We keep getting asked by toolrooms and fabricators for something to deburr and grind metal in narrow places, and we have nothing to sell them. I want an air-driven angle die grinder: spindle square to the grip, for burrs and mounted points with 6 mm shanks. The head, with its collet, has to go 50 mm into a gap 90 mm high while it's running. Keep the tool under 215 mm long over everything rigid, and no more than 55 mm through the grip while it runs. People hold these all day, so aim for 650 g without hoses. They should be able to point the head any way round the grip.

It runs on 6 bar shop air, and some lines reach 7. Customers' plugs are male 1/4 NPT. A few bring their own whip hose with a male G1/4 end and want to screw it straight into the tool. Free speed should be about 20,000 rpm and never above 25,000, because that's what the burrs are marked for. I want at least 150 W at the burr, and a way to set a lower speed that stays put. It must stop when the hand lets go, and it mustn't start because someone grabs it or lays it down, even with a 100 N squeeze. Running it should take less than 15 N of finger force. Users will lean on it with 60 N sideways at the collet and stall it, so allow 0.4 N·m at the spindle. There's grit everywhere. Spent air has to come out at least half a metre from the hand.

Figure on 5,000 a year, as a mid-priced trade tool. We're a casting and machining shop and we assemble by hand. We have no machines for generating or lapping gears, so don't count on any.

**Design reasoning**

## What the gap and the hand allow

Three limits shape the tool: 90 mm along the burr's axis, 55 mm through the running grip and 215 mm overall. For power, 150 W at 10,000 rpm, about half the free speed, needs 0.14 N·m at the spindle. The load cases are 0.4 N·m at stall, 60 N sideways at the collet, 100 N on the control and 7 bar in the air passages.

| Choice | Taken | Alternative, and why it loses |
|---|---|---|
| Motor type | Vane motor | Turbine: a 6 bar jet leaves at about 500 m/s, so a 30 mm wheel wants some 160,000 rpm and an 8:1 reduction |
| Motor's place | In the grip, with bevel gears | On the spindle's axis: 34.5 mm of collet and spanner room + 5.5 mm seal + 53 mm motor = 93 mm, over the 90 mm gap before any end wall |
| Control | Lever with a blocking catch | Twist throttle: keeps running when let go. Plain lever: starts when grabbed |
| Exhaust | Rearward, in a sleeve round the hose | Holes in the housing: they blow beside the hand |
| Head joint | One nut with opposite threads | Four-screw flange: only four directions, and screws outside the neck |

## A motor that fits a 38 mm grip

The housing is 38 mm across with a 31 mm motor bore. The rotor is 20 mm across and runs 1.5 mm off centre in a 23.16 mm bore, 35 mm long. A vane stands out 3.08 mm at most. Ideal torque is 3.08 × 35 mm × 0.6 MPa × 11.5 mm = 0.74 N·m, or 0.95 N·m at the spindle after the gears. That leaves room for leakage, friction and breathing losses.

Four loose phenolic vanes need no springs. A groove in the rear plate leads air under them at the start. It leaves the inlet port aslant, so a vane's end always has plate behind it.

The rotor has 0.06 mm clearance at each end. A ground collar between rotor and front bearing sets it, picked from lengths 0.02 mm apart. Hand assembly allows that.

## Turning the corner without gear machines

The bevel gears have 11 and 14 teeth, module 1.5 at the heel. The rotor therefore turns at 25,500 rpm for 20,000 at the spindle. The 18.6 mm pinion passes through its own 22 mm bearing seat. Teeth at a 30° spiral overlap by about half a pitch, which straight teeth don't.

We can't generate or lap flanks, so they are ball-milled, case-hardened and tumbled. They are crowned, with 0.15 mm backlash. A shim behind each gear sets the mesh.

The pinion's hexagon slides in a coupling on the rotor, and its tail is carried in the rotor's nose. Mesh and rotor clearance are thus set separately.

## Spindle and collet under a sideways push

The spindle runs in a 10 × 26 × 8 bearing below and a 6 × 15 × 5 above, 31 mm apart. With 60 N at the collet nut's nose, 44 mm below the lower bearing's centre, the upper bearing carries 60 × 44 / 31 = 85 N and the lower 145 N. The weakest section is the 6.9 mm thread relief: 85 N × 24.5 mm gives 65 MPa, reversed at every turn and before the notch's effect.

The collet's taper is 20° a side, too steep to stick. A felt ring wipes the spindle below the shielded bearing and keeps grit out.

## Squeeze to run, never by accident

The lever pivots 15 mm behind the valve stem. A catch in the lever stands over a pad on the housing. Its foot meets the pad 1.8 mm ahead of its pin, so squeezing jams it against the end of its slot. A finger tips it forward, and two torsion springs bring it back. The lever has 0.4 mm of free travel over the stem, so the blocked lever leaves the valve shut.

The valve is an O-ring on a 45° seat, touching at about 8 mm. Air at 6 bar gives 30 N and the spring about 8 N. At the finger that is 38 × 15 / 77 = 7.4 N, plus seal friction and the catch springs. Full stroke is 2.6 mm.

At 100 N, 5 mm from the lever's tip, the slotted web is the weak section: 100 × 10.5 mm on 9.6 × 1.5 mm is 290 MPa, against 355 MPa yield.

## Air in, air out, and speed

The housing has a G1/4 port. The supplied hose screws in there through a bushing and ends in a 1/4 NPT female fitting. Below the valve, a brass cup with a 5 mm cross hole turns by screwdriver to throttle the air, and its O-ring holds the setting by friction.

Spent air runs back along a flute beside the cylinder and through two 6 mm passages, into a sleeve 688 mm long.

## Materials and processes at 5,000 a year

| Pieces | Material | Process, and what it asks |
|---|---|---|
| Housing | A356 | Gravity-cast in a steel die for an airtight valve end; bored from both ends |
| Angle head | A380 | Die-cast, then bored on both axes |
| Cylinder, plates, rotor, gears | 16MnCr5 | Turned, milled or sawn, case-hardened, ground; threads stay soft |
| Spindle, collet, collet nut, coupling | 42CrMo4 | Turned, hardened; spindle and collet ground |
| Lock ring, coupling nut, spindle nut, collars, valve stem, valve screw, inlet bushing | 11SMnPb30 | Turned; thread reliefs and chamfers |
| Valve bush, regulator | Brass C360 | Turned and cross-drilled |
| Vanes | Phenolic laminate | Routed from ground sheet |
| Lever | S355, 1.5 mm | Progressive die, then case-hardened |
| Catch | DC01, 3 mm | Blanked, hole drilled |
| Exhaust spigot; nameplate | 6061-T6; 5052-H32 | Turned; blanked and rolled |
| Valve spring; catch springs | Stainless steel; spring steel | Coiled |
| Felt ring | Felt | Die-cut |

Bearings, O-rings, pins, rivets, shims, grease screw, hose, fitting, ferrules, sleeve and tie are bought.

## Order of assembly

1. Press the valve bush in from above and rivet on the nameplate. Fit stem, spring, regulator and valve screw from below.
2. Build the motor on its rotor: collar, front plate with bearing, coupling, vanes, cylinder, rear plate, rear bearing. Slide it in and clamp it with the lock ring.
3. Build the spindle with its bearings, shim and gear. Close it into the head with felt and spindle nut.
4. Wind in the pinion, check backlash and change shims if needed. Fit the bearing collar and grease screw.
5. Draw head and housing together with the coupling nut. Fit collet and nut.
6. Pin catch and springs into the lever, and the lever to the housing.
7. Slide sleeve and spigot onto the hose, and crimp the inlet bushing and the fitting to its ends. Screw in the bushing, then the spigot. Draw the sleeve over the spigot and tie it.

## Check against the brief

| Target | Verdict |
|---|---|
| 90 mm gap, 50 mm deep | Met: 81.5 mm high for the first 56 mm, lever pressed |
| 215 mm long | Met: 192 mm to the end of the hose stem |
| 55 mm through the grip | Met: 50 mm at the pressed lever's tip |
| 650 g | **Missed**: estimated 815 g, to be weighed. The motor is steel and the housing is solid round the valve. Cylinder and end plates, 15 cm³ in all, would be about 75 g lighter in aluminium; coring the valve end can't save the other 90 g, which is three quarters of its metal. Question to the buyer: is 815 g acceptable, or is some 740 g, less what coring saves, worth a higher price and perhaps a shorter motor life? |
| 6 mm shank; 1/4 NPT and G1/4 | Met by the sizes of bore and threads. A whip hose's end wider than 16.9 mm would cover part of the exhaust holes, and a spanner reaches its hexagon only outside the 8 mm deep recess. Customers' hose ends have to be measured, and holes and recess changed to suit |
| Head points any way | Met with the coupling nut slackened |
| About 20,000 rpm, never above 25,000 | **Missed** at the top end: estimates run from 18,500 to 25,500. There is no governor, so every tool is checked with the regulator fully open. The top estimate is too fast for the burrs: before release the regulator's cross hole must be made smaller, to a size found by test, so that every tool stays below 25,000 rpm at 7 bar. That costs power, so the 150 W has to be measured with the smaller hole. The model still has the 5 mm hole |
| 150 W | To be tested |
| Lower speed that stays put | Provided; holding friction to be tested |
| Under 15 N to run | To be tested: 7.4 N before friction and catch springs |
| Stops when let go | To be tested: 6 bar on the open valve's 6.9 mm stem gives 23 N and the spring about 8 N to shut it, against O-ring friction; the spindle's run-down has to be timed |
| No start at a 100 N squeeze | Met at drawn sizes, before the lever flexes: blocked, it comes down 0.12 mm over the stem, and the pins' play adds 0.2 mm, under the 0.4 mm free. At the extreme of tolerances the stem may sink an estimated 0.22 mm, which its O-ring's squeeze covers; to be tested, as is a grab, or laying the tool on its lever, that also tips the catch forward |
| 60 N sideways, 0.4 N·m stall | Not shown for the spindle: 65 MPa in bending and 6 MPa in torsion at its relief, before tooth forces and the gear's tightening. Its fatigue strength with these and the notch has to be worked out before release. To be tested: the collet's grip at stall, and the head joint's hold against 60 N × 62 mm = 3.7 N·m |
| 7 bar | Proof test needed: only 0.9 mm of metal parts the valve screw's thread from an exhaust passage |
| Exhaust half a metre away | Met with the hose led straight back: 0.69 m behind the housing |
| Grit | Felt and shielded bearings; life to be tested |
| Mid price | Not costed: the price, and the machine hours to ball-mill gears for 5,000 tools a year, have to be worked out |

The unlapped gears run at 22 m/s, so they will be louder and wear sooner than lapped ones; both have to be measured, and the buyer asked what noise and gear life are acceptable. The lever's margin at 100 N is thin, and a point load on its very edge could bend it: it needs thicker sheet, or ears that run further forward, before release.

design.py (build123d, millimetres) builds the pieces and their assembly, and ends with product, the parts list, where each made piece names the folder of its shop programs. Its other words: bodies: what moves as one, the first standing still; joins: how the copies of a body hold; joints: a tree, each at 0 in the pose drawn; after: joints that move first; holds_by: the pair that keeps a setting, or hand, or load; flexible: thin and springy; stops: copies that meet at the end of a range; couples: gears, screws, belts and cables; followers: pushed along until they touch; springs: their two ends; order: each copy with the way it comes from, and how far; show: about six seconds of the product at work; stands: false if it is held, hung or bolted down; comes_out: pulls right out; along: threaded on before the wire is fixed; tube: a soft hose that may be pinched shut; in_place: wound, tied or threaded where it sits; yearly: how many are made in a year; spec: the ratings, loads, sizes and flows of such a product; lead: screwed in along its way; tolerances: datums, sizes and fits that matter, by piece. Part 1 of 2:

FILE: design.py
"""Pneumatic angle die grinder: 6 mm collet, safety lever, rear exhaust through a sleeve."""
from itertools import accumulate
from math import acos, asin, atan2, cos, degrees, dist, exp, hypot, pi, radians, sin, sqrt, tan

from build123d import *


LOW = (Align.CENTER, Align.CENTER, Align.MIN)
HIGH = (Align.CENTER, Align.CENTER, Align.MAX)


def steps(*parts, z=0, edge=0.3, bore=False):
    """Points (d, z) of a turned outline, from (d, length) or (d, length, chamfer); d is a pair on a cone."""
    out, way = [], -1 if bore else 1
    ends = [p[0] if isinstance(p[0], tuple) else (p[0], p[0]) for p in parts]
    for k, (part, (a, b)) in enumerate(zip(parts, ends)):
        c = (part[2] if len(part) > 2 else edge) * (a == b)
        rise, fall = (min([way * (a - max(e, key=lambda d: way * d)) / 2 for e in side] + [c]) for side in (ends[:k], ends[k + 1:]))
        out += [(a - 2 * way * rise, z), (a, z + rise)] if rise > 0 else [(a, z)]
        z += part[1]
        out += [(b, z - fall), (b - 2 * way * fall, z)] if fall > 0 else [(b, z)]
    out = [(round(d, 4), round(z, 4)) for d, z in out]
    return [p for k, p in enumerate(out) if k == 0 or p != out[k - 1]]


def hexagon(across, length):
    """The steps that take in a hexagon and chamfer its corners."""
    return ((across - 0.2, across + 3), 0.9), (across + 3, length - 1.8, 0), ((across + 3, across - 0.2), 0.9)


def section(outside, inside=()):
    """Half section for a revolve about Z. A point (d, z, r) is reached by a convex arc."""
    inside = list(inside)
    if not inside or inside[0][1] > outside[0][1]:
        inside.insert(0, (0, outside[0][1]))
    if inside[-1][1] < outside[-1][1]:
        inside.append((0, outside[-1][1]))
    ring = list(outside) + inside[::-1]
    with BuildSketch(Plane.XZ, mode=Mode.PRIVATE) as half:
        with BuildLine():
            for a, b in zip(ring, ring[1:] + ring[:1]):
                ends = (a[0] / 2, a[1]), (b[0] / 2, b[1])
                if len(b) > 2:
                    RadiusArc(*ends, -b[2])
                elif ends[0] != ends[1]:
                    Line(*ends)
        make_face()
    return half.sketch.face()


def polar(r, angle):
    return r * cos(radians(angle)), r * sin(radians(angle))


def point(d):
    """Length of a twist drill's point."""
    return d / 2 / tan(radians(59))


def drilled(d, depth):
    """A drilled hole with its point, from z = 0 down."""
    return Solid.revolve(section([(0, -depth - point(d)), (d, -depth), (d, 0)]), 360, Axis.Z)


def flats(across, z0, z1, count=2):
    """The cuts that leave two spanner flats, or a hexagon with its corners on X."""
    with BuildSketch(Plane.XY.offset(z0), mode=Mode.PRIVATE) as cuts:
        with PolarLocations(across / 2 + 2, count, start_angle=30 * (count == 6)):
            Rectangle(4, across if count == 2 else across / 2 + 4)
    return extrude(cuts.sketch, z1 - z0, dir=(0, 0, 1), mode=Mode.PRIVATE)


# ---- Standard parts
BEARINGS = {"696": (6, 15, 5), "608": (8, 22, 7), "6900": (10, 22, 6), "6000": (10, 26, 8)}  # bore, outside, width
SMALL, FRONT, PINION_BEARING, MAIN = BEARINGS.values()
SEAT = 0.006  # a journal is this much over its bearing's bore
SLIP, REGISTER = 0.04, 0.02  # play of a slip fit, and of one that lines up head and motor, taken off the shaft
FLOAT = 0.25  # room beside a bearing that is free to slide
SHIM_D, SHIM_T = 13, 0.3  # one behind each bevel gear, picked from 0.1 to 0.5 to set the mesh
FINE = 1  # pitch of the large threads
PIN_D, MOTOR_PIN_L = 2, 5  # ISO 8752 spring pins
LEVER_PIN_D, LEVER_PIN_L, CATCH_PIN_L = 3, 24, 20  # ISO 8752
PIN_PLAY = 0.4
RIVET_D, RIVET_L = 2, 3  # ISO 8746 drive rivets
CORD = 1.5  # cord of the static O-rings
GLAND, LEAD_IN = 1.2, 0.3  # depth of their grooves, and the chamfer that they pass

# ---- Head: x runs back from the spindle's axis, z up from the collet nut's nose
AXIS_Z = 62  # height of the motor's axis
HEAD_D, HEAD_TOP_D = 33, 28
HEAD_BOTTOM, HEAD_WAIST, HEAD_SHOULDER, HEAD_TOP = 34.5, 58, 78, 81.5
NECK_D, NECK_X, NECK_BLEND = 29.5, 18.5, 1.5
HEAD_THREAD = 28  # M28x1: right-hand on the neck, left-hand on lock ring and spindle nut
RELIEF = 2  # width of a thread's relief
NECK_THREAD_L = 5.3
SPINDLE_NUT_L = 5.5
MAIN_Z = HEAD_BOTTOM + SPINDLE_NUT_L
GEAR_Z = MAIN_Z + MAIN[2]
UPPER_Z = 72.5  # underside of the upper spindle bearing
PINION_X = 14.5  # shoulder for the pinion's bearing
GEAR_ROOM, UPPER_ROOM, PINION_ROOM = 24, 21, 19.5
GREASE_D, GREASE_L, GREASE_Y = 5, 6, 14.5  # ISO 7045 M5x6 and its seat
GREASE_SEAT_D, GREASE_RING_D = 10.5, 8.6

# ---- Spiral bevel gears; the pinion is left-handed, so that its thrust seats it on its bearing
PINION_TEETH, GEAR_TEETH, MODULE, FACE = 11, 14, 1.5, 4
PRESSURE_ANGLE, BACKLASH, CROWNING = 23, 0.15, 0.01  # along the pitch circle
SPIRAL_ANGLE, SPIRAL_R, HAND = 30, 10, {PINION_TEETH: -1, GEAR_TEETH: 1}  # each tooth follows an arc
ADDENDUM = {PINION_TEETH: 0.9, GEAR_TEETH: 0.75}  # modules
TOOTH_DEPTH, ROOT_ROUND = 1.85, 0.55  # modules; height of the round root
CONE = MODULE / 2 * hypot(PINION_TEETH, GEAR_TEETH)
MID_CONE = CONE - FACE / 2
GEAR_MOUNT, PINION_MOUNT = AXIS_Z - GEAR_Z - SHIM_T, PINION_X - SHIM_T  # from the apex to each back face
DRIVE_THREAD, DRIVE_PITCH = 8, 0.75  # M8x0.75 under gear and coupling; it tightens under load
GEAR_L, GEAR_PILOT_L, GEAR_HUB_D = 12.5, 3, 11
GEAR_FLATS, GEAR_FLATS_L = 10, 3.5
TOE_ROOM_W, TOE_ROOM_Z = 2, 6.7  # groove round the gear's hub for the pinion's toe
DRIVE_HEX, DRIVE_HEX_L, DRIVE_HEX_PLAY = 8, 9, 0.12  # the pinion's shank slides in the coupling
TAIL_D, TAIL_L, TAIL_PLAY, TAIL_BORE_L = 4, 7.5, 0.01, 5  # its ground tail is carried in the rotor's nose

# ---- Spindle and collet
SHANK_D = 6  # for 6 mm burrs and mounted points
COLLET_NUT_D, COLLET_NUT_L = 17, 25
COLLET_NUT_FLATS, COLLET_NUT_FLATS_Z = 15, (5.5, 12.5)
SPINDLE_TURN = 15
NOSE_THREAD, NOSE_Z, NOSE_L = 12, 11, 17.5  # M12x1
SPINDLE_D, SPINDLE_FLATS, SPINDLE_FLATS_L = 14, 11, 6
COLLET_D, COLLET_HEAD_D, COLLET_MOUTH_D = 8, 10.2, 7.8
COLLET_Z, COLLET_L, COLLET_NOSE_L, COLLET_RIM_L = 2.5, 21.5, 2, 5.5
COLLET_TAPER = 20  # degrees a side: too steep to stick when the nut is slackened
COLLET_TAPER_L = (COLLET_HEAD_D - COLLET_D) / 2 / tan(radians(COLLET_TAPER))
SHANK_LEAD = 0.5  # chamfers in nut and collet that lead the shank in
SLIT_W, SLIT_L = 0.6, 16
FELT_D, FELT_T, FELT_GRIP, FELT_TOUCH = 20, 2, 0.4, 0.1  # squeezed at its rim; its bore only wipes the ground spindle
SPANNER_HOLE_D, SPANNER_HOLE_R, SPANNER_HOLE_L = 2.5, 11, 2.1

# ---- Coupling nut and lock ring
UNION_D, UNION_FRONT_D, UNION_L, UNION_TAPER_L, UNION_FLATS = 35, 30, 14, 6.5, 32
UNION_X = NECK_X + 0.5
RING_D, RING_X, RING_L = 34, 33.8, 3.8
RING_TURN = 25
RING_NOSE_X = RING_X - RELIEF - NECK_THREAD_L
COLLAR_END_X, COLLAR_BORE = 32, 19
RING_RECESS_D, RING_RECESS_X, RING_RECESS_L = 25, 34.5, 4  # saves weight
BODY_THREAD = 33  # M33x1

# ---- Housing; heights are from the motor's axis
BODY_D, BODY_FRONT, BODY_REAR = 38, 38, 149.5
PAD_X, PAD_L, PAD_W, PAD_Z = 72.5, 24, 8, 20
EMBLEM_X, EMBLEM_D, EMBLEM_DEPTH = 73, 24, 0.6
PLATE_X, PLATE_L, PLATE_ARC, PLATE_T, PLATE_R = 129, 22, 53, 0.5, 2
RIVETS = [(8, 15), (-8, -15)]  # along the plate, degrees round the housing
VALVE_X = 105
PIVOT_X, PIVOT_Z = 120, 13.5
DECK_Z, DECK_D, DECK_END = 16.5, 16, 130.5  # level under the bush and the lever's heel
EAR_SLOT_X, EAR_SLOT_Y, EAR_SLOT_W, EAR_SLOT_Z = 106.5, 8.8, 3, 8.5
PIN_NOTCH_D = 4
REAR_THREAD, REAR_DEPTH = 30, 8  # M30x1 for the exhaust spigot
INLET_THREAD, INLET_PITCH, INLET_CORE, INLET_NECK = 13.16, 1.337, 11.8, 11  # G1/4 to ISO 228, so that any whip hose or nipple fits
INLET_THREAD_L, INLET_DEPTH, AIR_D = 10, 15, 5
FEED_D, FEED_R = 6, 11.5  # passage from the valve to the motor
EXHAUST_D, EXHAUST_R, EXHAUST_ANGLES = 6, 11.45, (162, 198)  # passages beside the valve
KEY_W, KEY_R = 2.5, 16  # groove for the motor's key pin

# ---- Vane motor; angles are from the line where the rotor nearly touches the cylinder
MOTOR_D, MOTOR_PLAY = 31, 0.03
ROTOR_D, ECCENTRIC, SEAL_GAP, END_GAP = 20, 1.5, 0.08, 0.06
CYLINDER_BORE, CYLINDER_L = ROTOR_D + 2 * (ECCENTRIC + SEAL_GAP), 35
ROTOR_L = CYLINDER_L - 2 * END_GAP
FRONT_X, WEB = 42, 3  # front bearing's face, and the plate's web behind it
FRONT_HUB_D, FRONT_FLANGE_L, REAR_PLATE_L, REAR_POCKET_L = 26, 5.5, 8, 5.5  # the hub centres the lock ring
CYLINDER_X = FRONT_X + FRONT[2] + WEB
FLOOR_X = CYLINDER_X + CYLINDER_L + REAR_PLATE_L
FLANGE_X = CYLINDER_X - FRONT_FLANGE_L
FRONT_PLATE_X = FRONT_X + 0.3  # the lock ring presses on the bearing
FRONT_PLATE_L = CYLINDER_X - FRONT_PLATE_X
ROTOR_COLLAR_D, ROTOR_NOSE_L = 10, 8
COUPLING_D, COUPLING_L, COUPLING_FLATS, COUPLING_FLATS_Z = 14, 20.5, 11, (11, 17)
VANES, VANE_T, SLOT_W, SLOT_FLOOR, SLOT_R = 4, 1.5, 1.6, 2.9, 55  # the slots end outside the collar's gap
VANE_H, VANE_L = 6.8, ROTOR_L - 0.05
INLET_ANGLE, INLET_R, INLET_D, INLET_L = -45, 11, 6, 12  # pocket in the cylinder
PORT_Y, PORT_W, PORTS = 7.8, 6, (11, 24)  # exhaust slots
CYLINDER_WALL, FLUTE_ANGLES = 1.6, (25, 140)  # spent air runs back outside this wall
CHANNEL_R, CHANNEL_W, CHANNEL_ANGLES = 14, 10, (33, 105)  # it leads on to the housing's passages; the rest of the rear plate bears on the floor
BLEED_D, BLEED_R, BLEED_ANGLES = 2.5, 9.6, (80, 105, 130)  # air that passes the collar goes back to the exhaust, not into the head
LIFT_R, LIFT_W, LIFT_DEPTH, LIFT_END = 6.2, 1.5, 1, -100  # groove that leads air under the vanes; it leaves the port aslant, so that no vane's end can drop into it
PIN_R, PIN_DEPTH = 13, 3
KEY_ANGLE, KEY_X, KEY_DEPTH = 180 + INLET_ANGLE, CYLINDER_X - 1.8, 3.6

# ---- Valve; heights are from the motor's axis
STEM_D, STEM_DOME, STEM_GUIDE_Z = 7, 6, 13.5
STEM_GAP = 0.4  # free travel under the lever, so that the blocked lever leaves the valve seated; the catch's springs lift the lever this last way
GUIDE_RING, GUIDE_GLAND, GUIDE_RING_Z = 6.5, 9.4, 16.5  # S-7 O-ring in the bush, which seals the stem
BUSH_D, BUSH_HEAD_D, BUSH_TOP = 12, 14, 19.6
BUSH_PRESS, STEM_PLAY = 0.05, 0.07  # pressing closes the bush's bore by up to 0.03
VALVE_SEAT_Z, VALVE_SEAT = 4, 1.2  # a 45 degree seat, wider at its mouth than the stem's O-ring
BUSH_PORT_D, BUSH_PORT_Z = 4, 9
BUSH_WAIST_D, BUSH_WAIST_Z = 9.4, (6.6, 13)
STEM_RING, STEM_HEAD_Z, STEM_HEAD_L = (4.8, 1.9), 2.3, 1.2  # P-5 O-ring, and the head that backs it
STEM_RING_Z = STEM_HEAD_Z + STEM_HEAD_L + STEM_RING[1] / 2
CUP_D, CUP_BORE, CUP_Z, CUP_STUB_D, CUP_END_Z = 13, 10.5, -5.5, 8, -13.3
CUP_RING = (7.8, 1.9)  # P-8 O-ring
CUP_GLAND, CUP_GLAND_L = 11, 2.4  # its pocket in the valve screw
CUP_LEAD_ANGLE, CUP_LEAD_L = 20, 1.1  # the pocket's lead-in, to ISO 3601-2; its mouth is wider than the ring
CUP_RING_Z = CUP_Z - CUP_LEAD_L - CUP_GLAND_L / 2
SPRING_D, SPRING_WIRE, SPRING_Z = 5.6, 0.7, -11
PLUG_THREAD, PLUG_D, PLUG_SEAT_Z, PLUG_END_Z = 14, 17, -15, -17.2  # M14x1
SOCKET, SOCKET_L = 8.08, 3.5  # the screw takes an 8 mm hexagon key; a screwdriver reaches the regulator through it
SLOT_DRIVE_W, SLOT_DRIVE_DEPTH = 1.5, 1.2  # slot along the tool: full speed; across: shut

# ---- Lever and catch: x runs back from the lever's pin, z is square to its top
LEVER_ANGLE, LEVER_T, LEVER_Z = 18.5, 1.5, 5.5
LEVER_TIP, LEVER_HEEL, LEVER_W, LEVER_BEND = -82, 5.5, 13, 1.5
LEVER_SIDE = [(LEVER_HEEL, 0), (2.5, -3.5), (-8, -3.5), (-14.5, 3.5), (-41, 3.5), (-57, -1.2), (-60, -1.2), (-66.5, 3.5)]  # lower edge, with both ears
CATCH_X, CATCH_Z, CATCH_T = -57, 2.2, 3
CATCH_HUB_R, CATCH_NECK, CATCH_FOLD = 3, 2.5, 90
CATCH_HEAD, CATCH_HEAD_R = (1, 12.4), 3.5
CATCH_LEG, CATCH_TOE, CATCH_HEEL, CATCH_KNEE, CATCH_FOOT_R = 13.4, -0.8, 3.4, -7, 1  # its sole is an arc about the pin; as it swings home on the pad, it lifts the lever off the stem
CATCH_SLOT_L, CATCH_SLOT_W = 20, 3.4
DIMPLE_X, DIMPLE_L, DIMPLE_W, DIMPLE_H = -13, 10, 3, 0.5  # it bears on the valve stem
COIL_D, COIL_WIRE, COIL_TURNS, COIL_PITCH, COIL_LEG = 5.6, 0.6, 7, 0.62, 11  # a catch spring on each side
NEAR_HOOK, FAR_HOOK = ((CATCH_NECK + COIL_WIRE / 2 + 0.08, z) for z in (-6.6, -5.4))  # where their hooks lie behind the catch's leg
LEVER_TRAVEL = LEVER_ANGLE - degrees(asin((PAD_Z + CATCH_HUB_R - PIVOT_Z) / hypot(CATCH_X, CATCH_Z)) - atan2(CATCH_Z, -CATCH_X))
HEEL_Z = LEVER_Z - LEVER_BEND + sqrt(LEVER_BEND**2 - (EAR_SLOT_Y - EAR_SLOT_W / 2 - LEVER_W / 2) ** 2)  # the heel's bends meet the edges of the housing's lug
LEVER_RISE = degrees(acos((DECK_Z - PIVOT_Z) / hypot(LEVER_HEEL, HEEL_Z)) - atan2(LEVER_HEEL, HEEL_Z)) - LEVER_ANGLE


def stem_top(angle):
    """Height of the valve stem's dome under the lever at that slope."""
    return PIVOT_Z + (LEVER_Z - DIMPLE_H - STEM_DOME) / cos(radians(angle)) + (PIVOT_X - VALVE_X) * tan(radians(angle)) + STEM_DOME


STEM_TOP = round(stem_top(LEVER_ANGLE) - STEM_GAP, 2)
STROKE = STEM_TOP - stem_top(LEVER_ANGLE - LEVER_TRAVEL)

# ---- Hoses
HOSE_D, HOSE_BORE = 12.5, 8.5  # smooth, without its braid
BARB_D, BARB_ROOT, BARB_BORE, BARB_L, BARBS = 9.4, 8.7, 6.5, 18, 3
FERRULE_D, FERRULE_L, FERRULE_FLATS, CRIMP = 14.5, 15, 13.3, 0.4  # drawn as crimped
INLET_HEX, INLET_HEX_L, INLET_FLANGE_L = 16, 8, 2  # the hexagon stands clear of the housing
FITTING_HEX, FITTING_HEX_L, FITTING_NECK_L = 17, 15, 3
NPT_D, NPT_DRILL, NPT_PITCH, NPT_L = 13.6, 11.1, 25.4 / 18, 10  # 1/4 NPT female to ASME B1.20.1; its 1:16 thread is drawn plain, at the mouth's diameter
SPIGOT_D, SPIGOT_BORE, SPIGOT_L, SPIGOT_FLATS, SPIGOT_FLATS_L = 25.6, 21, 22, 24, 5  # it holds only spent air
TIE_X, TIE_W, TIE_T, TIE_HEAD = BODY_REAR + 2.4, 2.5, 1, (3.6, 5, 4.7)  # cable tie on the sleeve, close behind the housing
SLEEVE_BORE, SLEEVE_T, SLEEVE_OVAL = 24, 0.6, 1.4  # stretched over the spigot, a little flat where it is free
REAR_FLOOR_X = BODY_REAR - REAR_DEPTH
HOSE_X = BODY_REAR + INLET_HEX_L
COIL = [(HOSE_X + BARB_L + 2, 0, AXIS_Z), (222, 7, 66), (282, 32, 67), (357, 92, 72), (410, 185, 78), (413, 277, 82), (370, 345, 87),
        (301, 372, 86), (212, 349, 79), (146, 289, 67), (99, 192, 60), (106, 120, 51), (153, 71, 51), (226, 63, 61), (294, 91, 66),
        (366, 177, 66), (374, 246, 70), (322, 322, 74), (230, 332, 72), (150, 270, 66), (116, 183, 61), (137, 118, 52), (197, 87, 52),
        (246, 93, 58), (293, 117, 67)]
HOSE_END_WAY = Vector(29, 19, 8).normalized()
SLEEVE_L = 688
SLEEVE_FOLDS = (275, 335, 390, 465, 518, 572)

# ---- Turned outlines: (diameter, length) from the lower or front end
HEAD = [(HEAD_D - 3, HEAD_BOTTOM), (HEAD_D, HEAD_BOTTOM + 1.5, 1.5), (HEAD_D, HEAD_WAIST), (HEAD_TOP_D, HEAD_SHOULDER - 1.2, 85),
        (HEAD_TOP_D - 3, HEAD_SHOULDER + 1, 3), (0, HEAD_TOP, 33)]
HEAD_BORE = steps((HEAD_THREAD, SPINDLE_NUT_L - 1.2), (HEAD_THREAD + 0.3, RELIEF), (MAIN[1], MAIN[2] - 0.8), (GEAR_ROOM, 8), ((GEAR_ROOM, UPPER_ROOM), 3),
                  (UPPER_ROOM, UPPER_Z - GEAR_Z - 11), (SMALL[1], SMALL[2] + FLOAT, 0.5), (SMALL[1] - 3, 0.5), (0, 0), z=HEAD_BOTTOM, edge=0, bore=True)
NECK = steps((NECK_D, 0.2, 0), (HEAD_THREAD - 1.5, RELIEF), (HEAD_THREAD, NECK_THREAD_L, 0.6), z=NECK_X - 0.2)
NECK_BORE = steps((0, 0, 0), (PINION_ROOM, PINION_X - 4, 0), (PINION_BEARING[1], NECK[-1][1] - PINION_X), z=4, bore=True)
SPINDLE_NUT = steps((HEAD_THREAD, SPINDLE_NUT_L, 0.6))
SPINDLE_NUT_BORE = steps((SPINDLE_D + 0.5, SPINDLE_NUT_L - FELT_T - 0.5), (FELT_D, FELT_T), (MAIN[1] - 4, 0.5), edge=0, bore=True)
SPINDLE = steps((NOSE_THREAD, NOSE_L, 0.6), (SPINDLE_D, MAIN_Z - NOSE_Z - NOSE_L), (MAIN[0] + SEAT, MAIN[2] + GEAR_PILOT_L - 0.5), (DRIVE_THREAD - 1.1, 1.6),
                (DRIVE_THREAD, GEAR_L - GEAR_PILOT_L - 0.6, 0.5), (DRIVE_THREAD - 0.9, UPPER_Z - GEAR_Z - GEAR_L - 0.5, 0), (SMALL[0] + SEAT, SMALL[2]))
TAPER_IN = COLLET_Z + COLLET_NOSE_L + COLLET_RIM_L + COLLET_TAPER_L - NOSE_Z
SPINDLE_BORE = steps(((COLLET_D + (COLLET_HEAD_D - COLLET_D) * TAPER_IN / COLLET_TAPER_L, COLLET_D), TAPER_IN), (COLLET_D, 13), ((COLLET_D, 0), point(COLLET_D)), edge=0, bore=True)

COLLET = steps(((COLLET_MOUTH_D, COLLET_HEAD_D), COLLET_NOSE_L), (COLLET_HEAD_D, COLLET_RIM_L), ((COLLET_HEAD_D, COLLET_D - SLIP), COLLET_TAPER_L * (1 + SLIP / (COLLET_HEAD_D - COLLET_D))),
               (COLLET_D - SLIP, COLLET_L - COLLET_NOSE_L - COLLET_RIM_L - COLLET_TAPER_L), edge=0)
COLLET_BORE = [(SHANK_D + 2 * SHANK_LEAD, 0), (SHANK_D, SHANK_LEAD), (SHANK_D, COLLET[-1][1])]

COLLET_NUT = steps(((COLLET_NUT_D - 5, COLLET_NUT_D), 2.5), (COLLET_NUT_D, COLLET_NUT_L - 2.5, 0.6))
COLLET_NUT_BORE = steps(((SHANK_D + 4 * SHANK_LEAD, SHANK_D + 2 * SHANK_LEAD), SHANK_LEAD), (SHANK_D + 2 * SHANK_LEAD, COLLET_Z - 2 * SHANK_LEAD), (COLLET_MOUTH_D, SHANK_LEAD),
                        ((COLLET_MOUTH_D, NOSE_THREAD - FINE), 2.667), (NOSE_THREAD - FINE, 1.833), (NOSE_THREAD, COLLET_NUT_L - 7), edge=0, bore=True)
UNION = [(UNION_FRONT_D, 0), (UNION_D, UNION_TAPER_L, 10), (UNION_D, UNION_L - 0.8), (UNION_D - 1.6, UNION_L)]
UNION_BORE = steps((HEAD_THREAD, (UNION_L - RELIEF) / 2), (HEAD_THREAD + 0.3, RELIEF), (HEAD_THREAD, (UNION_L - RELIEF) / 2), edge=0, bore=True)
LOCK_RING = steps((HEAD_THREAD, NECK_THREAD_L, 0.6), (HEAD_THREAD - 1.5, RELIEF), (RING_D, RING_L, 0.5), (BODY_THREAD - 1.5, RELIEF),
                  (BODY_THREAD, FLANGE_X - 0.5 - RING_X - RING_L - RELIEF, 0.6))
LOCK_RING_BORE = steps((PINION_BEARING[1], COLLAR_END_X - RING_NOSE_X), (COLLAR_BORE, RING_RECESS_X - COLLAR_END_X, 0), (RING_RECESS_D, RING_RECESS_L),
                       (COLLAR_BORE, FRONT_X - RING_RECESS_X - RING_RECESS_L, 0), (FRONT_HUB_D, FLANGE_X - 0.5 - FRONT_X), bore=True)
COLLAR_X = PINION_X + PINION_BEARING[2]
BEARING_COLLAR = steps((PINION_BEARING[1] - REGISTER, COLLAR_END_X - COLLAR_X))
BEARING_COLLAR_BORE = steps((COLLAR_BORE, COLLAR_END_X - COLLAR_X), edge=0, bore=True)
COUPLING = steps((COUPLING_D, COUPLING_L - 2), (COUPLING_D - 2, 2))
COUPLING_BORE = steps((DRIVE_THREAD, COUPLING_L), edge=0, bore=True)
ROTOR = steps((DRIVE_THREAD, ROTOR_NOSE_L, 0.5), (DRIVE_THREAD - 1.1, 1.6), (FRONT[0] + SEAT, FRONT[2] + WEB + END_GAP - 0.6, 0), (ROTOR_D, ROTOR_L, 0),
              (FRONT[0], REAR_PLATE_L - REAR_POCKET_L + END_GAP + FLOAT, 0), (SMALL[0] + SEAT, SMALL[2]), z=-ROTOR_NOSE_L - 1 - FRONT[2] - WEB - END_GAP)
ROTOR_BORE = steps(((TAIL_D + 0.6, TAIL_D), 0.3), (TAIL_D, TAIL_BORE_L - 0.3), ((TAIL_D, 0), point(TAIL_D)), z=ROTOR[0][1], edge=0, bore=True)
ROTOR_COLLAR = steps((ROTOR_COLLAR_D, WEB + END_GAP), edge=0.2)
ROTOR_COLLAR_BORE = steps((FRONT[0] + 0.03, WEB + END_GAP), edge=0, bore=True)
FRONT_PLATE = steps((FRONT_HUB_D - REGISTER, FRONT_PLATE_L - FRONT_FLANGE_L), (MOTOR_D - MOTOR_PLAY, FRONT_FLANGE_L))
FRONT_PLATE_BORE = steps((FRONT[1], FRONT_PLATE_L - WEB), (FRONT[1] - 3, 0.5, 0), (ROTOR_COLLAR_D + 0.2, WEB - 0.5, 0), bore=True)
CYLINDER = steps((MOTOR_D - MOTOR_PLAY, CYLINDER_L))
REAR_PLATE = steps((MOTOR_D - MOTOR_PLAY, REAR_PLATE_L))
REAR_PLATE_BORE = steps((FRONT[0] + 0.2, REAR_PLATE_L - REAR_POCKET_L, 0), (SMALL[1], REAR_POCKET_L), bore=True)
BODY = [(BODY_D - 3, BODY_FRONT), (BODY_D, BODY_FRONT + 1.5, 1.5), (BODY_D, BODY_REAR - 2.5), (BODY_D - 5, BODY_REAR, 2.5)]
MOTOR_BORE = steps((BODY_THREAD, FLANGE_X - BODY_FRONT), (BODY_THREAD + 0.3, RELIEF), (MOTOR_D, FLOOR_X - FLANGE_X - RELIEF, 0.5), (14, 0.8), (0, 0), z=BODY_FRONT, edge=0, bore=True)
NECK_GLAND = 2.2  # width of the undercut that holds an O-ring behind a thread
GLAND_L, INLET_GLAND, PLUG_GLAND = NECK_GLAND + 0.2, 13.5, PLUG_THREAD - 2 + 2 * GLAND
REAR_BORE = steps((0, 0), (AIR_D, REAR_FLOOR_X - VALVE_X - INLET_DEPTH - 3), (INLET_CORE, 3), (INLET_THREAD, INLET_DEPTH - GLAND_L), (INLET_GLAND, GLAND_L, LEAD_IN),
                  (REAR_THREAD + 0.3, RELIEF), (REAR_THREAD, REAR_DEPTH - RELIEF), z=VALVE_X, edge=0, bore=True)
VALVE_BORE = steps((PLUG_D + 0.5, PLUG_SEAT_Z + BODY_D / 2), (PLUG_GLAND, GLAND_L, LEAD_IN), (PLUG_THREAD, CUP_Z + 1.5 - PLUG_SEAT_Z - GLAND_L),
                   (CUP_D, VALVE_SEAT_Z - CUP_Z - 1.5), (BUSH_D, DECK_Z - VALVE_SEAT_Z), (DECK_D, BODY_D / 2 - DECK_Z), z=-BODY_D / 2, edge=0, bore=True)
BUSH = steps((BUSH_D + BUSH_PRESS, BUSH_WAIST_Z[0] - VALVE_SEAT_Z), (BUSH_WAIST_D, BUSH_WAIST_Z[1] - BUSH_WAIST_Z[0]), (BUSH_D + BUSH_PRESS, DECK_Z - BUSH_WAIST_Z[1]),
             (BUSH_HEAD_D, 1, 0), z=VALVE_SEAT_Z) + [(STEM_D + 1.6, BUSH_TOP, 4)]
BUSH_BORE = steps(((STEM_D + 2 * VALVE_SEAT, STEM_D), VALVE_SEAT), (STEM_D, GUIDE_RING_Z - 1 - VALVE_SEAT_Z - VALVE_SEAT), (GUIDE_GLAND, 2),
                  (STEM_D, BUSH_TOP - GUIDE_RING_Z - 1), z=VALVE_SEAT_Z, edge=0, bore=True)
STEM = steps((4, 2.5, 0), (8.4, STEM_HEAD_L, 0), (STEM_RING[0], 2), (6.2, 0.9), (3.5, STEM_GUIDE_Z - STEM_HEAD_Z - STEM_HEAD_L - 2.9),
             (STEM_D - STEM_PLAY, STEM_TOP - STEM_GUIDE_Z - STEM_DOME + sqrt(STEM_DOME**2 - ((STEM_D - STEM_PLAY) / 2) ** 2), 0), z=STEM_HEAD_Z - 2.5) + [(0, STEM_TOP, STEM_DOME)]
CUP = steps((CUP_STUB_D - 0.1, CUP_Z - CUP_END_Z, 0.5), (CUP_D - SLIP, VALVE_SEAT_Z - 0.2 - CUP_Z), z=CUP_END_Z)
CUP_INSIDE = steps((0, 0), (SPRING_D + 0.5, CUP_Z + 2 - SPRING_Z), (CUP_BORE, VALVE_SEAT_Z - 0.2 - CUP_Z - 2), z=SPRING_Z, edge=0, bore=True)
PLUG = steps((PLUG_D, PLUG_SEAT_Z - PLUG_END_Z), (PLUG_THREAD - 2, NECK_GLAND), (PLUG_THREAD, CUP_Z - PLUG_SEAT_Z - NECK_GLAND, 0.6), z=PLUG_END_Z)
PLUG_BORE = steps((CUP_STUB_D, CUP_Z - PLUG_END_Z - CUP_GLAND_L - CUP_LEAD_L), (CUP_GLAND, CUP_GLAND_L),
                  ((CUP_GLAND, CUP_GLAND + 2 * CUP_LEAD_L * tan(radians(CUP_LEAD_ANGLE))), CUP_LEAD_L), z=PLUG_END_Z, edge=0, bore=True)
HOSE_STEM = [(BARB_ROOT, BARB_L - 4.5 * BARBS + 1.5, 0), *[((BARB_D, BARB_ROOT), 3), (BARB_ROOT, 1.5, 0)] * (BARBS - 1), ((BARB_D, HOSE_BORE - 0.4), 3)]
INLET = steps((INLET_THREAD, INLET_THREAD_L, 0.9), (INLET_NECK, NECK_GLAND), (INLET_HEX - 0.2, INLET_FLANGE_L, 0), (INLET_NECK, REAR_DEPTH - INLET_FLANGE_L),
              *hexagon(INLET_HEX, INLET_HEX_L), *HOSE_STEM, z=-INLET_THREAD_L - NECK_GLAND)
INLET_BORE = steps((BARB_BORE, INLET[-1][1] - INLET[0][1]), z=INLET[0][1], edge=0, bore=True)
FITTING = steps(*hexagon(FITTING_HEX, FITTING_HEX_L), (FERRULE_D, FITTING_NECK_L), *HOSE_STEM)
FITTING_BORE = steps((NPT_D, NPT_L), (NPT_DRILL, 3), ((NPT_DRILL, BARB_BORE), point(NPT_DRILL - BARB_BORE)), edge=0, bore=True) + [(BARB_BORE, FITTING[-1][1])]
SPIGOT = steps((REAR_THREAD, REAR_DEPTH, 0.6), (SPIGOT_D, SPIGOT_L - REAR_DEPTH - 8), ((SPIGOT_D + 0.8, SPIGOT_D), 3), (SPIGOT_D, 2), ((SPIGOT_D + 0.8, SPIGOT_D - 0.6), 3))
SPIGOT_INSIDE = steps((REAR_THREAD - 3, 2), ((REAR_THREAD - 3, SPIGOT_BORE), 3), (SPIGOT_BORE, SPIGOT_L - 5), edge=0, bore=True)


def along_x(shape):
    """A body about Z, laid along the motor's axis."""
    return shape.rotate(Axis.Y, 90)


def turned(outside, inside=()):
    with BuildPart(mode=Mode.PRIVATE) as piece:
        revolve(section(outside, inside), Axis.Z)
    return piece.part


# ---- Housing and head
def make_housing_form(outline=BODY, pad=PAD_Z):
    """The housing's outside, as cast."""
    with BuildPart() as form:
        add(along_x(turned(outline)))
        with BuildSketch(Plane.YZ.offset(PAD_X)):
            with Locations((0, pad)):
                Rectangle(PAD_W, 3, align=(Align.CENTER, Align.MAX))
        extrude(amount=PAD_L / 2, both=True)
        with BuildPart(mode=Mode.SUBTRACT):  # the emblem's field
            with BuildSketch(Plane.XZ):
                with Locations((EMBLEM_X, 0)):
                    Circle(EMBLEM_D / 2)
            extrude(amount=BODY_D)
            with Locations((EMBLEM_X, 0, 0)):
                Cylinder(BODY_D / 2 - EMBLEM_DEPTH, 2 * EMBLEM_D, rotation=(0, 90, 0), mode=Mode.SUBTRACT)
    return form.part


def rivet_places(radius):
    return [Pos(PLATE_X + x, 0, 0) * Rot(90 - angle, 0, 0) * Pos(0, 0, radius) for x, angle in RIVETS]


def make_housing():
    with BuildPart() as housing:
        add(make_housing_form())
        for bore in (MOTOR_BORE, REAR_BORE):
            add(along_x(turned(bore)), mode=Mode.SUBTRACT)
        with Locations((VALVE_X, 0, 0)):
            add(turned(VALVE_BORE), mode=Mode.SUBTRACT)
        with Locations(Plane.YZ.offset(FLOOR_X)):
            with Locations((0, FEED_R)):
                Cylinder(FEED_D / 2, VALVE_X - FLOOR_X - 3, align=LOW, mode=Mode.SUBTRACT)
        with Locations(Plane.YZ.offset(REAR_FLOOR_X)), Locations(*[polar(EXHAUST_R, angle) for angle in EXHAUST_ANGLES]):
            add(drilled(EXHAUST_D, REAR_FLOOR_X - FLOOR_X), mode=Mode.SUBTRACT)
        with BuildSketch(Plane.YZ.offset(BODY_FRONT)):  # groove for the motor's key pin
            with Locations((0, 1 - KEY_R)):
                SlotCenterToCenter(2, KEY_W, rotation=90)
        extrude(amount=CYLINDER_X - 0.4 - BODY_FRONT, mode=Mode.SUBTRACT)
        with BuildSketch(Plane.XY.offset(DECK_Z)):  # recess for the lever
            with Locations(((EAR_SLOT_X + DECK_END) / 2, 0)):
                RectangleRounded(DECK_END - EAR_SLOT_X, 2 * EAR_SLOT_Y + EAR_SLOT_W, EAR_SLOT_W / 2)
        extrude(amount=BODY_D, mode=Mode.SUBTRACT)
        with BuildSketch(Plane.XY.offset(EAR_SLOT_Z)):
            with Locations(*[((EAR_SLOT_X + DECK_END) / 2, side * EAR_SLOT_Y) for side in (1, -1)]):
                SlotOverall(DECK_END - EAR_SLOT_X, EAR_SLOT_W)
        extrude(amount=DECK_Z - EAR_SLOT_Z, mode=Mode.SUBTRACT)
        with Locations(Pos(PIVOT_X, 0, PIVOT_Z) * Rot(90, 0, 0)):
            Cylinder(LEVER_PIN_D / 2, BODY_D, mode=Mode.SUBTRACT)
        for side in (1, -1):  # notches round the pin's ends
            with BuildSketch(Plane.XZ.offset(side * EAR_SLOT_Y)):
                with Locations((PIVOT_X, PIVOT_Z + 2)):
                    SlotCenterToCenter(4, PIN_NOTCH_D, rotation=90)
            extrude(amount=side * BODY_D / 2, mode=Mode.SUBTRACT)
        with Locations(*rivet_places(BODY_D / 2)):
            add(drilled(RIVET_D, RIVET_L), mode=Mode.SUBTRACT)
    return housing.part


def make_head_form(outline=HEAD, end=NECK_X + RELIEF):
    """The head's outside, as cast."""
    with BuildPart() as form:
        with Locations((0, 0, -AXIS_Z)):
            add(turned(outline))
        Cylinder(NECK_D / 2, end, rotation=(0, 90, 0), align=LOW)
        fillet(form.edges(Select.NEW), NECK_BLEND)
    return form.part


def make_head():
    with BuildPart() as head:
        add(make_head_form())
        split(bisect_by=Plane.YZ.offset(NECK_X), keep=Keep.BOTTOM)
        add(along_x(turned(NECK)))
        with Locations((0, 0, -AXIS_Z)):
            add(turned(HEAD_BORE), mode=Mode.SUBTRACT)
        add(along_x(turned(NECK_BORE)), mode=Mode.SUBTRACT)
        with Locations(Plane.XZ.offset(GREASE_Y)):
            Cylinder(GREASE_SEAT_D / 2, HEAD_D, align=LOW, mode=Mode.SUBTRACT)
            Cylinder(GREASE_RING_D / 2, GLAND, align=HIGH, mode=Mode.SUBTRACT)
            Cylinder(GREASE_D / 2, GREASE_Y, align=HIGH, mode=Mode.SUBTRACT)
    return head.part


def make_nameplate():
    with BuildPart() as plate:
        with BuildSketch(Plane.XY.rotated((-PLATE_ARC / 2, 0, 0))):
            with Locations((PLATE_X, -BODY_D / 2)):
                Rectangle(PLATE_L, PLATE_T, align=(Align.CENTER, Align.MAX))
        revolve(axis=Axis.X, revolution_arc=PLATE_ARC)
        fillet(plate.edges().sort_by(SortBy.LENGTH)[:4], PLATE_R)
        with Locations(*rivet_places(BODY_D / 2)):
            Cylinder(RIVET_D / 2 + 0.15, 4, mode=Mode.SUBTRACT)
    return plate.part


def make_coupling_nut():
    with BuildPart() as nut:
        revolve(section(UNION, UNION_BORE), Axis.Z)  # right-hand thread to the head, left-hand to the lock ring
        add(flats(UNION_FLATS, 0, UNION_L, 6), mode=Mode.SUBTRACT)
    return nut.part


def make_lock_ring():
    with BuildPart() as ring:
        revolve(section(LOCK_RING, LOCK_RING_BORE), Axis.Z)
        add(flats(UNION_FLATS, RING_X - RING_NOSE_X, RING_X - RING_NOSE_X + RING_L, 6), mode=Mode.SUBTRACT)
    return ring.part


def make_bearing_collar():
    return turned(BEARING_COLLAR, BEARING_COLLAR_BORE)


# ---- Angle drive
def pitch_cone(teeth):
    return asin(MODULE * teeth / 2 / CONE)


def on_cone(teeth, height, share=1.0, turn=0.0):
    """A point of a bevel gear, from its apex: height over the pitch line at the heel, at a share of the cone's length."""
    half = pitch_cone(teeth)
    return share * Vector(*polar(CONE * sin(half) + height * cos(half), turn), height * sin(half) - CONE * cos(half))


def spiral(reach):
    """Angle of the tooth's arc on the unrolled pitch cone, at that distance from the apex."""
    centre = sqrt(MID_CONE**2 + SPIRAL_R**2 - 2 * MID_CONE * SPIRAL_R * sin(radians(SPIRAL_ANGLE)))
    return acos((reach**2 + centre**2 - SPIRAL_R**2) / (2 * reach * centre))


def in_gap(teeth, height, share, side):
    """A point of a tooth gap: side 0 is its middle, 1 and -1 are its flanks, which are crowned spherical involutes."""
    half, reach = pitch_cone(teeth), share * hypot(CONE, height)
    base = asin(sin(half) * cos(radians(PRESSURE_ANGLE)))
    involute = lambda angle: (roll := acos(min(cos(angle) / cos(base), 1))) / sin(base) - atan2(tan(roll), sin(base))
    play = BACKLASH / 2 + 2 * CROWNING * (2 * (reach - MID_CONE) / FACE) ** 2
    flank = (pi / 2 + play / MODULE) / teeth + involute(half + atan2(height, CONE)) - involute(half)
    return on_cone(teeth, height, share, degrees(HAND[teeth] * (spiral(reach) - spiral(MID_CONE)) / sin(half) + side * flank))


def tooth_limits(teeth):
    return (ADDENDUM[teeth] - TOOTH_DEPTH) * MODULE, ADDENDUM[teeth] * MODULE

def tooth_gap(teeth):
    root, tip = tooth_limits(teeth)
    heights, sections = [root + ROOT_ROUND + (tip - root - 0.3) * k / 6 for k in range(7)], []
    for share in (1.03 - (FACE / CONE + 0.12) * k / 4 for k in range(5)):
        left, right = ([in_gap(teeth, h, share, side) for h in heights] for side in (1, -1))
        sections.append(Wire([Edge.make_three_point_arc(right[0], in_gap(teeth, root, share, 0), left[0]), Edge.make_spline(left),
                              Edge.make_line(left[-1], right[-1]), Edge.make_spline(right[::-1])]))
    return Solid.make_loft(sections)


def tooth_rim(teeth, mounting):
    """Outline of the blank round the teeth: heel root, heel tip, toe tip."""
    root, tip = tooth_limits(teeth)
    return [(round(2 * p.X, 2), round(p.Z + mounting, 2)) for p in (on_cone(teeth, root), on_cone(teeth, tip), on_cone(teeth, tip, 1 - FACE / CONE))]

GEAR_RIM, PINION_RIM = tooth_rim(GEAR_TEETH, GEAR_MOUNT), tooth_rim(PINION_TEETH, PINION_MOUNT)
GEAR = [(SPINDLE_D + 0.5, 0), (SPINDLE_D + 0.5, 1), (GEAR_RIM[0][0], 1), *GEAR_RIM, (GEAR_HUB_D, GEAR_RIM[-1][1]), (GEAR_HUB_D, GEAR_L - 0.3), (GEAR_HUB_D - 0.6, GEAR_L)]
GEAR_BORE = steps((MAIN[0] + 0.02, GEAR_PILOT_L), (DRIVE_THREAD, GEAR_L - GEAR_PILOT_L, 0), bore=True)
JOURNAL_L = PINION_BEARING[2] + SHIM_T
PINION = steps((TAIL_D - TAIL_PLAY, TAIL_L, 0.5), (PINION_BEARING[0] + SEAT - 0.6, DRIVE_HEX_L, 0.9), (PINION_BEARING[0] + SEAT, JOURNAL_L), (PINION_RIM[0][0], 1, 0),
               z=-TAIL_L - DRIVE_HEX_L - JOURNAL_L)[:-1] + PINION_RIM
PINION_DISH = [(0, PINION[-1][1] - point(PINION[-1][0] - 0.6)), (PINION[-1][0] - 0.6, PINION[-1][1])]


def make_bevel_gear():
    with BuildPart() as gear:
        revolve(section(GEAR, GEAR_BORE), Axis.Z)
        with BuildSketch(Plane.XY.offset(TOE_ROOM_Z)):
            Circle(GEAR_HUB_D / 2 + TOE_ROOM_W)
            Circle(GEAR_HUB_D / 2, mode=Mode.SUBTRACT)
        extrude(amount=GEAR_L, mode=Mode.SUBTRACT)
        add(flats(GEAR_FLATS, GEAR_L - GEAR_FLATS_L, GEAR_L), mode=Mode.SUBTRACT)
        with Locations((0, 0, GEAR_MOUNT)), PolarLocations(0, GEAR_TEETH):
            add(tooth_gap(GEAR_TEETH), mode=Mode.SUBTRACT)
    return gear.part


def make_pinion():
    with BuildPart() as pinion:
        revolve(section(PINION, PINION_DISH), Axis.Z)
        with Locations((0, 0, PINION_MOUNT)), PolarLocations(0, PINION_TEETH):
            add(tooth_gap(PINION_TEETH), mode=Mode.SUBTRACT)
        add(flats(DRIVE_HEX - DRIVE_HEX_PLAY, -JOURNAL_L - DRIVE_HEX_L, -JOURNAL_L, 6), mode=Mode.SUBTRACT)
    return pinion.part


def make_coupling():
    with BuildPart() as coupling:
        revolve(section(COUPLING, COUPLING_BORE), Axis.Z)
        with BuildSketch():
            RegularPolygon(DRIVE_HEX / 2, 6, major_radius=False)
        extrude(amount=DRIVE_HEX_L, mode=Mode.SUBTRACT)
        add(flats(COUPLING_FLATS, *COUPLING_FLATS_Z), mode=Mode.SUBTRACT)
    return coupling.part


def make_spindle():
    with BuildPart() as spindle:
        revolve(section(SPINDLE, SPINDLE_BORE), Axis.Z)
        add(flats(SPINDLE_FLATS, NOSE_L, NOSE_L + SPINDLE_FLATS_L), mode=Mode.SUBTRACT)
    return spindle.part


def make_spindle_nut():
    with BuildPart() as nut:
        revolve(section(SPINDLE_NUT, SPINDLE_NUT_BORE), Axis.Z)
        with PolarLocations(SPANNER_HOLE_R, 2):
            Cylinder(SPANNER_HOLE_D / 2, SPANNER_HOLE_L, align=LOW, mode=Mode.SUBTRACT)
    return nut.part


def make_felt_ring():
    return turned(*(steps((d, FELT_T), edge=0) for d in (FELT_D + FELT_GRIP, SPINDLE_D - FELT_TOUCH)))


def make_collet():
    with BuildPart() as collet:
        revolve(section(COLLET, COLLET_BORE), Axis.Z)
        with PolarLocations(0, 2, angular_range=180):
            Box(2 * COLLET_HEAD_D, SLIT_W, SLIT_L, align=LOW, mode=Mode.SUBTRACT)
    return collet.part


def make_collet_nut():
    with BuildPart() as nut:
        revolve(section(COLLET_NUT, COLLET_NUT_BORE), Axis.Z)
        add(flats(COLLET_NUT_FLATS, *COLLET_NUT_FLATS_Z), mode=Mode.SUBTRACT)
    return nut.part


# ---- Motor
def make_rotor():
    with BuildPart() as rotor:
        revolve(section(ROTOR, ROTOR_BORE), Axis.Z)
        with Locations((0, 0, ROTOR_L / 2)), PolarLocations(SLOT_FLOOR + SLOT_R, VANES):
            Cylinder(SLOT_R, SLOT_W, rotation=(90, 0, 0), mode=Mode.SUBTRACT)
    return rotor.part


def make_vane():
    with BuildPart() as vane:
        with BuildSketch():
            Rectangle(VANE_L, VANE_H, align=(Align.CENTER, Align.MAX))
            with Locations((0, SLOT_R - VANE_H)):
                Circle(SLOT_R, mode=Mode.INTERSECT)
        extrude(amount=VANE_T)
    return vane.part


def vane_reach(angle):
    """How far from the rotor's axis a vane at that angle meets the cylinder."""
    along, aside = polar(-ECCENTRIC, angle)
    return along + sqrt((CYLINDER_BORE / 2) ** 2 - (abs(aside) + VANE_T / 2) ** 2)


FLUTE_R = CYLINDER_BORE / 2 + CYLINDER_WALL + CHANNEL_W / 2


def flute(length):
    """The cut that opens the exhaust's way along cylinder and rear plate."""
    with BuildSketch(mode=Mode.PRIVATE) as cut:
        with Locations((-ECCENTRIC, 0)):
            SlotArc(Edge.make_circle(FLUTE_R, start_angle=FLUTE_ANGLES[0], end_angle=FLUTE_ANGLES[1]), CHANNEL_W)
    return extrude(cut.sketch, length, dir=(0, 0, 1), mode=Mode.PRIVATE)


def make_cylinder():
    with BuildPart() as cylinder:
        revolve(section(CYLINDER), Axis.Z)
        with Locations((-ECCENTRIC, 0)):
            Hole(CYLINDER_BORE / 2)
        with Locations((*polar(INLET_R, INLET_ANGLE), CYLINDER_L)):
            Cylinder(INLET_D / 2, INLET_L, align=HIGH, mode=Mode.SUBTRACT)
        add(flute(CYLINDER_L), mode=Mode.SUBTRACT)
        with Locations(*[(0, PORT_Y, z) for z in PORTS]):
            Box(MOTOR_D, MOTOR_D, PORT_W, align=(Align.CENTER, Align.MIN, Align.CENTER), mode=Mode.SUBTRACT)
        with Locations(Pos(PIN_R, 0, 0) * Rot(180, 0, 0), (PIN_R, 0, CYLINDER_L)):
            add(drilled(PIN_D, MOTOR_PIN_L / 2), mode=Mode.SUBTRACT)
    return cylinder.part


def make_front_plate():
    with BuildPart() as plate:
        revolve(section(FRONT_PLATE, FRONT_PLATE_BORE), Axis.Z)
        with Locations((PIN_R, 0, FRONT_PLATE_L)):
            add(drilled(PIN_D + PIN_PLAY, PIN_DEPTH), mode=Mode.SUBTRACT)
        with Locations(Pos(*polar(MOTOR_D / 2, KEY_ANGLE), KEY_X - FRONT_PLATE_X) * Rot(0, 0, KEY_ANGLE) * Rot(0, 90, 0)):
            add(drilled(PIN_D, KEY_DEPTH), mode=Mode.SUBTRACT)
        with Locations(*[(*polar(BLEED_R, angle), FRONT_PLATE_L) for angle in BLEED_ANGLES]):
            Hole(BLEED_D / 2, WEB)
    return plate.part


def make_rear_plate():
    with BuildPart() as plate:
        revolve(section(REAR_PLATE, REAR_PLATE_BORE), Axis.Z)
        with Locations(polar(FEED_R, INLET_ANGLE)):
            Hole(AIR_D / 2)
        add(flute(REAR_PLATE_L), mode=Mode.SUBTRACT)
        with BuildSketch(Plane.XY.offset(REAR_PLATE_L)):
            SlotArc(Edge.make_circle(CHANNEL_R, start_angle=CHANNEL_ANGLES[0], end_angle=CHANNEL_ANGLES[1]), CHANNEL_W)
        extrude(amount=-REAR_POCKET_L, mode=Mode.SUBTRACT)
        with BuildSketch():
            SlotArc(Edge.make_circle(LIFT_R, start_angle=LIFT_END, end_angle=INLET_ANGLE), LIFT_W)
            SlotArc(Edge.make_line(polar(LIFT_R, LIFT_END), polar(FEED_R, INLET_ANGLE)), LIFT_W)
        extrude(amount=LIFT_DEPTH, mode=Mode.SUBTRACT)
        with Locations(Pos(PIN_R, 0, 0) * Rot(180, 0, 0)):
            add(drilled(PIN_D + PIN_PLAY, PIN_DEPTH), mode=Mode.SUBTRACT)
    return plate.part


def make_rotor_collar():
    return turned(ROTOR_COLLAR, ROTOR_COLLAR_BORE)


# ---- Throttle
def make_valve_bush():
    with BuildPart() as bush:
        revolve(section(BUSH, BUSH_BORE), Axis.Z)
        with Locations((0, 0, BUSH_PORT_Z)):
            Cylinder(BUSH_PORT_D / 2, BUSH_HEAD_D, rotation=(0, 90, 0), mode=Mode.SUBTRACT)
    return bush.part


def make_valve_stem():
    return turned(STEM)


def make_valve_spring():
    return turned(*(steps((d, STEM_HEAD_Z - SPRING_Z), edge=0) for d in (SPRING_D, SPRING_D - 2 * SPRING_WIRE)))


def make_regulator():
    with BuildPart() as cup:
        revolve(section(CUP, CUP_INSIDE), Axis.Z)
        Cylinder(AIR_D / 2, PLUG_D, rotation=(0, 90, 0), mode=Mode.SUBTRACT)
        with Locations((0, 0, CUP_END_Z)):
            Box(PLUG_D, SLOT_DRIVE_W, SLOT_DRIVE_DEPTH, align=LOW, mode=Mode.SUBTRACT)
    return cup.part


def make_valve_screw():
    with BuildPart() as screw:
        revolve(section(PLUG, PLUG_BORE), Axis.Z)
        with BuildSketch(Plane.XY.offset(PLUG_END_Z)):
            RegularPolygon(SOCKET / 2, 6, major_radius=False)
        extrude(amount=SOCKET_L, mode=Mode.SUBTRACT)
    return screw.part


def make_lever():
    with BuildPart() as lever:
        with BuildSketch(Plane.XY.offset(LEVER_Z)) as web:
            with Locations((LEVER_HEEL, 0)):
                Rectangle(LEVER_HEEL - LEVER_TIP, LEVER_W, align=(Align.MAX, Align.CENTER))
            fillet(web.vertices().group_by(Axis.X)[0], LEVER_W / 2 - 1)
            with Locations((CATCH_X + CATCH_NECK, 0)):
                Rectangle(CATCH_SLOT_L, CATCH_SLOT_W, align=(Align.MAX, Align.CENTER), mode=Mode.SUBTRACT)
        extrude(amount=LEVER_T)
        front, root = LEVER_SIDE[-1][0], LEVER_Z - LEVER_BEND
        with BuildSketch(Plane.YZ.offset(front)):
            with Locations((LEVER_W / 2, root)):
                Circle(LEVER_BEND + LEVER_T)
                Circle(LEVER_BEND, mode=Mode.SUBTRACT)
                Rectangle(LEVER_W, LEVER_W, align=Align.MIN, mode=Mode.INTERSECT)
        bend = extrude(amount=LEVER_HEEL - front)
        with BuildSketch(Plane.XZ.offset(-LEVER_W / 2 - LEVER_BEND)):
            Polygon((front, root), *LEVER_SIDE[::-1], (LEVER_HEEL, root), align=None)
        side = extrude(amount=LEVER_T, dir=(0, 1, 0))
        mirror([bend, side], Plane.XZ)
        for z, mode in ((LEVER_Z, Mode.ADD), (LEVER_Z + LEVER_T, Mode.SUBTRACT)):
            with BuildSketch(Plane.XY.offset(z)):
                with Locations((DIMPLE_X, 0)):
                    SlotOverall(DIMPLE_L + 2 * DIMPLE_H, DIMPLE_W + 2 * DIMPLE_H)
            extrude(amount=-DIMPLE_H, taper=45, mode=mode)
        Cylinder((LEVER_PIN_D + PIN_PLAY) / 2, BODY_D, rotation=(90, 0, 0), mode=Mode.SUBTRACT)
        with Locations((CATCH_X, 0, CATCH_Z)):
            Cylinder(LEVER_PIN_D / 2, BODY_D, rotation=(90, 0, 0), mode=Mode.SUBTRACT)
    return lever.part


def make_catch():
    with BuildPart() as catch:
        with BuildSketch() as outline:
            Polygon((-CATCH_NECK, 0), (CATCH_TOE, -CATCH_LEG), (CATCH_HEEL, -CATCH_LEG), (CATCH_NECK, CATCH_KNEE), (CATCH_NECK, 0), align=None)
            Circle(CATCH_LEG, mode=Mode.INTERSECT)
            fillet(outline.vertices().sort_by(Axis.Y)[:2], CATCH_FOOT_R)
            Circle(CATCH_HUB_R)
            with Locations(CATCH_HEAD):
                Circle(CATCH_HEAD_R)
            x, y = CATCH_HEAD
            Polygon((-CATCH_NECK, y), (-CATCH_NECK, 0), (CATCH_NECK, 0), (CATCH_NECK, y - 5.5), Vector(x, y) + polar(CATCH_HEAD_R, -25), align=None)
            Circle((LEVER_PIN_D + PIN_PLAY) / 2, mode=Mode.SUBTRACT)
        extrude(amount=CATCH_T)
    return catch.part
